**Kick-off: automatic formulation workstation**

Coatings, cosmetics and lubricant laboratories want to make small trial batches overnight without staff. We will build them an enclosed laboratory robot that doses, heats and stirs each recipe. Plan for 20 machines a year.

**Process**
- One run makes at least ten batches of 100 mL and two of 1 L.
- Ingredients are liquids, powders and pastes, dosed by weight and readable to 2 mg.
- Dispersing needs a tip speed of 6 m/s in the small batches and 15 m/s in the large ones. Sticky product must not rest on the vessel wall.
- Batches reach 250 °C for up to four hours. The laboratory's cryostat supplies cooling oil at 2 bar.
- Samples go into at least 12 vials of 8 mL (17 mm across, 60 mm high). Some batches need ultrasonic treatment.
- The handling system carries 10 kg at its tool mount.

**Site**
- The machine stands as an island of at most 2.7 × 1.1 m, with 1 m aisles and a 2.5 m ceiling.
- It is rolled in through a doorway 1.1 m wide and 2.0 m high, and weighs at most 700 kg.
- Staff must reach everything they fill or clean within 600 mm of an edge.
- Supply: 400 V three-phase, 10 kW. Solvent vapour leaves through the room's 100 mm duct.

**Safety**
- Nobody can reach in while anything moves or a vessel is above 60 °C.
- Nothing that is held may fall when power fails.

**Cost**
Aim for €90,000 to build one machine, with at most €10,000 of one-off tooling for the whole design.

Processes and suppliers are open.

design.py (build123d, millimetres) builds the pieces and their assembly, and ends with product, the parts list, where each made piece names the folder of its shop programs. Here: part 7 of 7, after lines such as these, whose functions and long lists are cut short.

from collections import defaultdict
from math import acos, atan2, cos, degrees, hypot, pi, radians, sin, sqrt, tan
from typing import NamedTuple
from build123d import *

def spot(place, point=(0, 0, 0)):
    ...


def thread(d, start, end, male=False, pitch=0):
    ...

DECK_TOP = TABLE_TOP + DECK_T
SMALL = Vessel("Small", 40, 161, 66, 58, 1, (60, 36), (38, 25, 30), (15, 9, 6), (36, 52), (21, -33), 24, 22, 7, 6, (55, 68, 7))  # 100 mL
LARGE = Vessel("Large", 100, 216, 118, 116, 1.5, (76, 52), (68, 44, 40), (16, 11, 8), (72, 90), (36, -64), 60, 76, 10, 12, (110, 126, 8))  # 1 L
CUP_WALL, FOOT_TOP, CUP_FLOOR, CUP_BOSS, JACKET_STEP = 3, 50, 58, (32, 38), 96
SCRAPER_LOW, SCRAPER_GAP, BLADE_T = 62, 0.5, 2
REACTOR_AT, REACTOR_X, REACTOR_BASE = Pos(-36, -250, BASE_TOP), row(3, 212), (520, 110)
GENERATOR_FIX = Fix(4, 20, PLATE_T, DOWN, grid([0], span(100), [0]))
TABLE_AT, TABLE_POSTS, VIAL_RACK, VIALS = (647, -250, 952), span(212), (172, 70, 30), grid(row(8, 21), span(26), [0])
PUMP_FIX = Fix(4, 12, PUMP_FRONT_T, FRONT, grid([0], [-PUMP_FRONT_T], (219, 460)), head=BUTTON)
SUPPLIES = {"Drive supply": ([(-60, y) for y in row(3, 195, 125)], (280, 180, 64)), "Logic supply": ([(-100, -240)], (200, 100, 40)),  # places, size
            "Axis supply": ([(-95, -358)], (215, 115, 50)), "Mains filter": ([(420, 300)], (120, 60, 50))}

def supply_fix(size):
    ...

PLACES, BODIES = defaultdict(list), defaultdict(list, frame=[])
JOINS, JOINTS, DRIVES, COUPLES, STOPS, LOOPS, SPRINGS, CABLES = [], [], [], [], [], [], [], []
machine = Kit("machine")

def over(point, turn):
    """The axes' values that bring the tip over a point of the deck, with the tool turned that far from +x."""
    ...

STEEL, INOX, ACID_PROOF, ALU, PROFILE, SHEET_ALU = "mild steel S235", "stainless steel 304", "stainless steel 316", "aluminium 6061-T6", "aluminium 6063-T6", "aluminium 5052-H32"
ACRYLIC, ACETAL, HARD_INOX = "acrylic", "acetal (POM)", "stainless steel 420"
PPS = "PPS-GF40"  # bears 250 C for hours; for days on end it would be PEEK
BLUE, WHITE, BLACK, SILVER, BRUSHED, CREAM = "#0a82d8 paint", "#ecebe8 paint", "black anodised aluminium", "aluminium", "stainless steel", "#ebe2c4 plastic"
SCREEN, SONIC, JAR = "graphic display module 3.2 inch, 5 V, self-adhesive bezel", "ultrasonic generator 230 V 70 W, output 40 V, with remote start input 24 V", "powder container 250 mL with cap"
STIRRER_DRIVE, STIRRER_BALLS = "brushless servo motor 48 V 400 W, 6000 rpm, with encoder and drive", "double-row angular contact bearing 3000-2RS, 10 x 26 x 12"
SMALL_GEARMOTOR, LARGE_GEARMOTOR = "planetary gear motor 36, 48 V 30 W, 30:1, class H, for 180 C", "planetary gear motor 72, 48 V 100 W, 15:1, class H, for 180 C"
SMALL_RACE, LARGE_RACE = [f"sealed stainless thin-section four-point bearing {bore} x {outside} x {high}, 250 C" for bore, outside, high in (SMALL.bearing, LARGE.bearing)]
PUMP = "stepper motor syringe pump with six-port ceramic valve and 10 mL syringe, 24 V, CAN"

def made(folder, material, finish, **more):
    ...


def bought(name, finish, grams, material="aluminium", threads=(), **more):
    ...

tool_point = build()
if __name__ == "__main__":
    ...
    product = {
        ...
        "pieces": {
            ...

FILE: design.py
            "Stirrer rotor": bought(STIRRER_DRIVE, "ground steel", 14, "steel C45"),
            "Nipple": bought("stainless compression fitting M5 with ferrule and nut for PTFE tube, 260 C", BRUSHED, 4, ACID_PROOF, [thread(5, (0, 0, 0), (0, 0, -3.5), True)]),
            "Temperature probe": bought("screw-in PT100 probe M4", BRUSHED, 3, INOX, [thread(4, (0, 0, 0), (0, 0, -8), True)]),
            "Thumb screw": bought("stainless knurled thumb screw M4 x 17 with dog point", BRUSHED, 8, INOX, [thread(4, (0, 0, 17), (0, 0, 0), True)]),
            "Lid knob": bought("stainless tall knurled screw M4 x 20", BRUSHED, 36, INOX, [thread(4, (0, 0, 0), (0, 0, -LARGE.ear_fix.length), True)]),
            "Small cup": made("small_cup", ACID_PROOF, BRUSHED),
            "Small jacket": made("small_jacket", ACID_PROOF, BRUSHED),
            "Small heater": bought("clamp-on band heater 48 V 150 W with thermostat and thermal fuse", BRUSHED, 70, INOX),
            "Stirrer shaft": made("stirrer_shaft", ACID_PROOF, BRUSHED),
            "Small disc": made("small_disc", ACID_PROOF, BRUSHED),
            "Small lid base": made("small_lid_base", PPS, "black plastic"),
            "Small lid cap": made("small_lid_cap", PPS, "black plastic"),
            "Small ring gear": made("small_ring_gear", ACID_PROOF, BRUSHED),
            "Small lid pinion": made("small_lid_pinion", PPS, "#d8d0bc plastic"),
            "Small scraper": made("small_scraper", ACID_PROOF, BRUSHED),
            "Small blade": bought(f"bevelled PTFE wiper strip {BLADE_T} thick, cut to {SMALL.rim - CUP_FLOOR - 1.5} and punched", "white plastic", 3, "PTFE"),
            "Small lid bearing outer": bought(SMALL_RACE, "ground steel", 28, HARD_INOX),
            "Small lid bearing inner": bought(SMALL_RACE, "ground steel", 27, HARD_INOX),
            "Small scraper motor": bought(SMALL_GEARMOTOR, "#e4e4e2 paint", 210, "aluminium", SMALL.gearmotor_fix.threads()),
            "Small scraper output": bought(SMALL_GEARMOTOR, "ground steel", 6, "steel C45"),
            "Large cup": made("large_cup", ACID_PROOF, BRUSHED),
            "Large jacket": made("large_jacket", ACID_PROOF, BRUSHED),
            "Large heater": bought("clamp-on band heater 48 V 450 W in three zones, with thermostat and thermal fuse", BRUSHED, 130, INOX),
            "Large disc": made("large_disc", ACID_PROOF, BRUSHED),
            "Large lid base": made("large_lid_base", PPS, "black plastic"),
            "Large lid cap": made("large_lid_cap", PPS, "black plastic"),
            "Large ring gear": made("large_ring_gear", ACID_PROOF, BRUSHED),
            "Large lid pinion": made("large_lid_pinion", PPS, "#d8d0bc plastic"),
            "Large scraper": made("large_scraper", ACID_PROOF, BRUSHED),
            "Large blade": bought(f"bevelled PTFE wiper strip {BLADE_T} thick, cut to {LARGE.rim - CUP_FLOOR - 1.5} and punched", "white plastic", 7, "PTFE"),
            "Large lid bearing outer": bought(LARGE_RACE, "ground steel", 65, HARD_INOX),
            "Large lid bearing inner": bought(LARGE_RACE, "ground steel", 90, HARD_INOX),
            "Large scraper motor": bought(LARGE_GEARMOTOR, "#e4e4e2 paint", 1150, "aluminium", LARGE.gearmotor_fix.threads()),
            "Large scraper output": bought(LARGE_GEARMOTOR, "ground steel", 26, "steel C45"),
            "Stand post": made("stand_post", ALU, SILVER),
            "Container post": made("container_post", ALU, BLACK),
            "Tip post": made("tip_post", ALU, SILVER),
            "Generator post": made("generator_post", ALU, SILVER),
            "Table post": made("table_post", ALU, WHITE, threads=[thread(6, *[(0, 0, TABLE_AT[2] - DECK_TOP - z) for z in (0, 16)])]),
            "Stand plate": made("stand_plate", ALU, SILVER),
            "Park pin": {"bought": "ISO2338 6x16"},
            "Container rack": made("container_rack", ACETAL, "black plastic"),
            "Container": bought(JAR, CREAM, 45, "PP"),
            "Container cap": bought(JAR, "black plastic", 25, "PP"),
            "Tip rack": made("tip_rack", ACETAL, "#dcdad4 plastic"),
            "Generator shelf": made("generator_shelf", ALU, SILVER),
            "Generator": bought(SONIC, "#d4d4d6 plastic", 1500, "ABS", GENERATOR_FIX.threads()),
            "Keypad": bought(SONIC, "#56709c plastic", 20, "PC"),
            "Vial table": made("vial_table", ALU, SILVER),
            "Solvent cup": made("solvent_cup", ACID_PROOF, BRUSHED),
            "Table cap": made("table_cap", ALU, WHITE, threads=[thread(6, (0, 0, -3), (0, 0, -24), True)]),
            "Vial rack": made("vial_rack", ACETAL, "black plastic"),
            "Vial": bought("glass vial 8 mL, 17 x 60", "clear", 8, "glass"),
            "Pillar foot": made("pillar_foot", INOX, BRUSHED),
            "Needle pillar": made("needle_pillar", INOX, BRUSHED),
            "Probe pillar": made("probe_pillar", INOX, BRUSHED),
            "Needle pillar top": made("needle_pillar_top", INOX, BRUSHED),
            "Probe pillar top": made("probe_pillar_top", INOX, BRUSHED),
            "Waste bin": bought("polypropylene waste bin 4 L", "#e8e8ec plastic", 260, "PP"),
            "Tip stripper": made("tip_stripper", INOX, BRUSHED),
            "Pump base": made("pump_base", ALU, SILVER),
            "Pump front": made("pump_front", ALU, BLACK),
            "Pump": bought(PUMP, "black plastic", 1600, "aluminium", PUMP_FIX.threads()),
            "Syringe": bought(PUMP, "clear", 35, "glass"),
            "Plunger": bought(PUMP, BRUSHED, 70, INOX),
            "Left pump shell": made("left_pump_shell", INOX, BRUSHED),
            "Right pump shell": made("right_pump_shell", INOX, BRUSHED),
            "Pump back": made("pump_back", INOX, BRUSHED),
            "Gallows": made("gallows", INOX, BRUSHED),
            "Hose eye": bought("stainless hose guide eye 14 with foot for M4", BRUSHED, 12, INOX),
            "Guard": made("guard", ACRYLIC, "clear"),
            "Guard cheek": made("guard_cheek", ACRYLIC, "clear"),
            "Tray": made("tray", INOX, BRUSHED),
            "Tray end": made("tray_end", INOX, BRUSHED),
            "Canister": bought("flat solvent canister 5 L, translucent, neck GL45", "white plastic", 300, "HDPE"),
            "Canister cap": bought("safety cap GL45 with four tube ports and air valve", "white plastic", 35, "PTFE"),
            "Rinse well": bought("needle rinse well for a neck GL45, with drain 2", "white plastic", 30, "PP"),
            "Electrical plate": made("electrical_plate", "galvanised steel DX51D", "zinc steel"),
            "Axis board": made("axis_board", "FR4", "green"),
            "Drive supply": bought("enclosed power supply, 400 V three-phase to 48 V 63 A, 3000 W", "aluminium", 4000, "aluminium", supply_fix(SUPPLIES["Drive supply"][1]).threads()),
            "Axis supply": bought("enclosed power supply, 230 V to 36 V 14 A, 500 W", "aluminium", 1000, "aluminium", supply_fix(SUPPLIES["Axis supply"][1]).threads()),
            "Logic supply": bought("enclosed power supply, 230 V to 24 V 20 A, 480 W", "aluminium", 1000, "aluminium", supply_fix(SUPPLIES["Logic supply"][1]).threads()),
            "Mains filter": bought("three-phase mains filter 400 V 20 A", "zinc steel", 800, STEEL, supply_fix(SUPPLIES["Mains filter"][1]).threads()),
            "Top-hat rail": bought("top-hat rail 35 x 7.5, 420 long", "zinc steel", 140, STEEL),
            "Breaker": bought("circuit breaker with residual-current trip, 400 V 20 A 30 mA, rail clip", "light grey plastic", 450, "PA6"),
            "Contactor": bought("safety contactor 400 V 25 A, coil 24 V, rail clip", "grey plastic", 400, "PA6"),
            "Safety relay": bought("two-channel safety relay 24 V, rail clip", "#f0c010 plastic", 190, "PA6"),
            "Terminals": bought("terminal strip 24 V with six fused ways, bus and earth terminals, rail clip", "grey plastic", 320, "PA6"),
            "Fuse block": bought("distribution block 48 V 80 A, eight fused ways of 15 A with their returns, rail clip", "grey plastic", 380, "PA6"),
            "Set screw M3x5": {"bought": "ISO4026 M3x5", "finish": BRUSHED},
            "Set screw M4x5": {"bought": "ISO4026 M4x5", "finish": BRUSHED},
            "Set screw M4x6": {"bought": "ISO4026 M4x6", "finish": BRUSHED},
            "Set screw M5x16": {"bought": "ISO4026 M5x16", "finish": BRUSHED},
            "Cap screw M3x6": {"bought": "ISO4762 M3x6", "finish": BRUSHED},
            "Cap screw M3x8": {"bought": "ISO4762 M3x8", "finish": BRUSHED},
            "Cap screw M3x10": {"bought": "ISO4762 M3x10", "finish": BRUSHED},
            "Cap screw M3x12": {"bought": "ISO4762 M3x12", "finish": BRUSHED},
            "Cap screw M3x20": {"bought": "ISO4762 M3x20", "finish": BRUSHED},
            "Cap screw M4x8": {"bought": "ISO4762 M4x8", "finish": BRUSHED},
            "Cap screw M4x10": {"bought": "ISO4762 M4x10", "finish": BRUSHED},
            "Cap screw M4x12": {"bought": "ISO4762 M4x12", "finish": BRUSHED},
            "Cap screw M4x16": {"bought": "ISO4762 M4x16", "finish": BRUSHED},
            "Cap screw M4x20": {"bought": "ISO4762 M4x20", "finish": BRUSHED},
            "Cap screw M4x25": {"bought": "ISO4762 M4x25", "finish": BRUSHED},
            "Cap screw M4x55": {"bought": "ISO4762 M4x55", "finish": BRUSHED},
            "Cap screw M5x10": {"bought": "ISO4762 M5x10", "finish": BRUSHED},
            "Cap screw M5x16": {"bought": "ISO4762 M5x16", "finish": BRUSHED},
            "Cap screw M5x20": {"bought": "ISO4762 M5x20", "finish": BRUSHED},
            "Cap screw M6x10": {"bought": "ISO4762 M6x10", "finish": BRUSHED},
            "Cap screw M6x16": {"bought": "ISO4762 M6x16", "finish": BRUSHED},
            "Cap screw M6x20": {"bought": "ISO4762 M6x20", "finish": BRUSHED},
            "Cap screw M6x25": {"bought": "ISO4762 M6x25", "finish": BRUSHED},
            "Cap screw M8x16": {"bought": "ISO4762 M8x16", "finish": BRUSHED},
            "Button screw M3x6": {"bought": "ISO7380 M3x6", "finish": BRUSHED},
            "Button screw M3x8": {"bought": "ISO7380 M3x8", "finish": BRUSHED},
            "Button screw M3x10": {"bought": "ISO7380 M3x10", "finish": BRUSHED},
            "Button screw M4x8": {"bought": "ISO7380 M4x8", "finish": BRUSHED},
            "Button screw M4x10": {"bought": "ISO7380 M4x10", "finish": BRUSHED},
            "Button screw M4x12": {"bought": "ISO7380 M4x12", "finish": BRUSHED},
            "Button screw M4x16": {"bought": "ISO7380 M4x16", "finish": BRUSHED},
            "Button screw M5x8": {"bought": "ISO7380 M5x8", "finish": BRUSHED},
            "Button screw M5x10": {"bought": "ISO7380 M5x10", "finish": BRUSHED},
            "Button screw M5x12": {"bought": "ISO7380 M5x12", "finish": BRUSHED},
            "Button screw M5x16": {"bought": "ISO7380 M5x16", "finish": BRUSHED},
            "Button screw M5x20": {"bought": "ISO7380 M5x20", "finish": BRUSHED},
            "Tapping screw 2.9x9.5": {"bought": "TAPPING 2.9x9.5", "finish": BRUSHED},
        },
        "bodies": dict(BODIES),
        "joins": JOINS,
        "joints": JOINTS,
        "drives": DRIVES,
        "couples": COUPLES,
        "stops": STOPS,
        "loops": LOOPS,
        "springs": SPRINGS,
        "tools": [tool_point],
        # Mains: 400 V three-phase, 14 A at full load, through the gland and the main switch to the breaker (20 A, 30 mA trip). The earth goes to a stud on the mounting plate,
        #   and from there to a stud of their own on table, upper frame, deck and each panel. All of it stands in the dry bay; cables reach the wet bay through the entry plate.
        # 48 V, 3 x 63 A: three drive supplies, behind the filter and two safety contactors in series, each with a fuse block. A stirrer's cable carries 48 V (8 A) and the bus.
        #   Each stirrer and each vessel board has a 15 A way of its own.
        #   A bank draws 58 A at most: six times 33 W for scraper and valve and 430 W for stirrer and heater, since a heater (150 W) pauses while its stirrer takes over 280 W.
        #   The large vessels draw 40 A at most, and would draw 60 A if all three ran: each takes 400 W for the stirrer, 450 W for the heater and 103 W for scraper and valve.
        #   The controller runs only two of them at once, so that the machine stays below 10 kW.
        # 36 V, 14 A: axis supply, behind the contactors. It feeds the axis board's drivers (10 A), brake, tool lock and tools. The ultrasonic generator takes its 230 V from there too.
        # 24 V, 20 A: logic supply, behind the breaker, never switched. It feeds fans, safety relay and hood locks, and along the bus the controllers, encoders and switches of all boards,
        #   which so keep their positions while a hood is open. Through the relay it feeds the contactors' coils and the syringe pumps, whose cables carry the bus as well.
        # Axis board: a stepper driver, an encoder input and a home switch input for X, Y, Z (2.8 A each) and turn (1.3 A), an input for the lock sensor, outputs for Z brake, tool lock,
        #   hood locks and the generator's start, and the bus with 24 V, 2 A for the tools, which is fused, ramps up once a tool is locked and is off while the contacts part.
        #   Five cables run up the rear right upright, through the X chain and the Y chain, and on as two flat cables in the column; a coiled lead goes round the turning axis
        #   to the coupling's contacts. Two of these carry the generator's 40 V, 1.8 A to the probe. A parked tool is without power. The PC joins the bus at the rear socket.
        # Tool board, one in each weighing tool: driver for the dosing motor (1.5 A), inputs for weigh cell and tare button, and the display.
        # Vessel board, one for three small vessels (11.5 A) or for a large one, whose heater takes all three heater outputs (11.5 A).
        # It has three outputs each for heater, valve and scraper motor, and three PT100 inputs that resolve 0.1
        # Each bus plug of the three boards has a two-line TVS array (24 V stand-off) ahead of the transceiver
        # The stop button, both hood switches, the purge switch and the flow switch open the safety relay: all drives and heaters lose their supply, the Z brake closes, and the tool stays locked.
        #   The hood locks are powered open only when every axis and stirrer stands and every vessel is below 50 C.
        "cables": CABLES,
        "spec": {"size": [None, None, 1920], "grams": 520000, "volts": 400, "watts": 10000,
                 "hot": {f"{v.name} heater-{k + 1}": 250 for v in (SMALL, LARGE) for k in range(len(PLACES[f"{v.name} heater"]))},
                 "flows": [{"of": "oil", "bar": 2, "in": spot(PLACES["Nipple"][k], (0, 0, 10)), "out": spot(PLACES["Nipple"][k + 1], (0, 0, 10)), "bore": 2} for k in (0, -2)]},
        "show": [{"move": over(spot(REACTOR_AT), -90), "seconds": 1.2},
                 {"move": {"z": -65}, "seconds": 0.9},
                 {"move": {"carried tool piston": 9, "stirrer 14": 1440, "scraper 14": 360, "stirrer 1": 1440, "scraper 1": 360, "syringe 1": 25}, "seconds": 0.9},
                 {"move": {"z": 0}, "seconds": 0.9},
                 {"move": {**over(spot(Pos(*TABLE_AT), VIALS[-1]), -45), "needle 4": 30, "needle 3": 10}, "seconds": 1.6},
                 {"move": {"z": -20, "carried tool piston": 15}, "seconds": 0.7}],
        "order": machine.steps,
    }
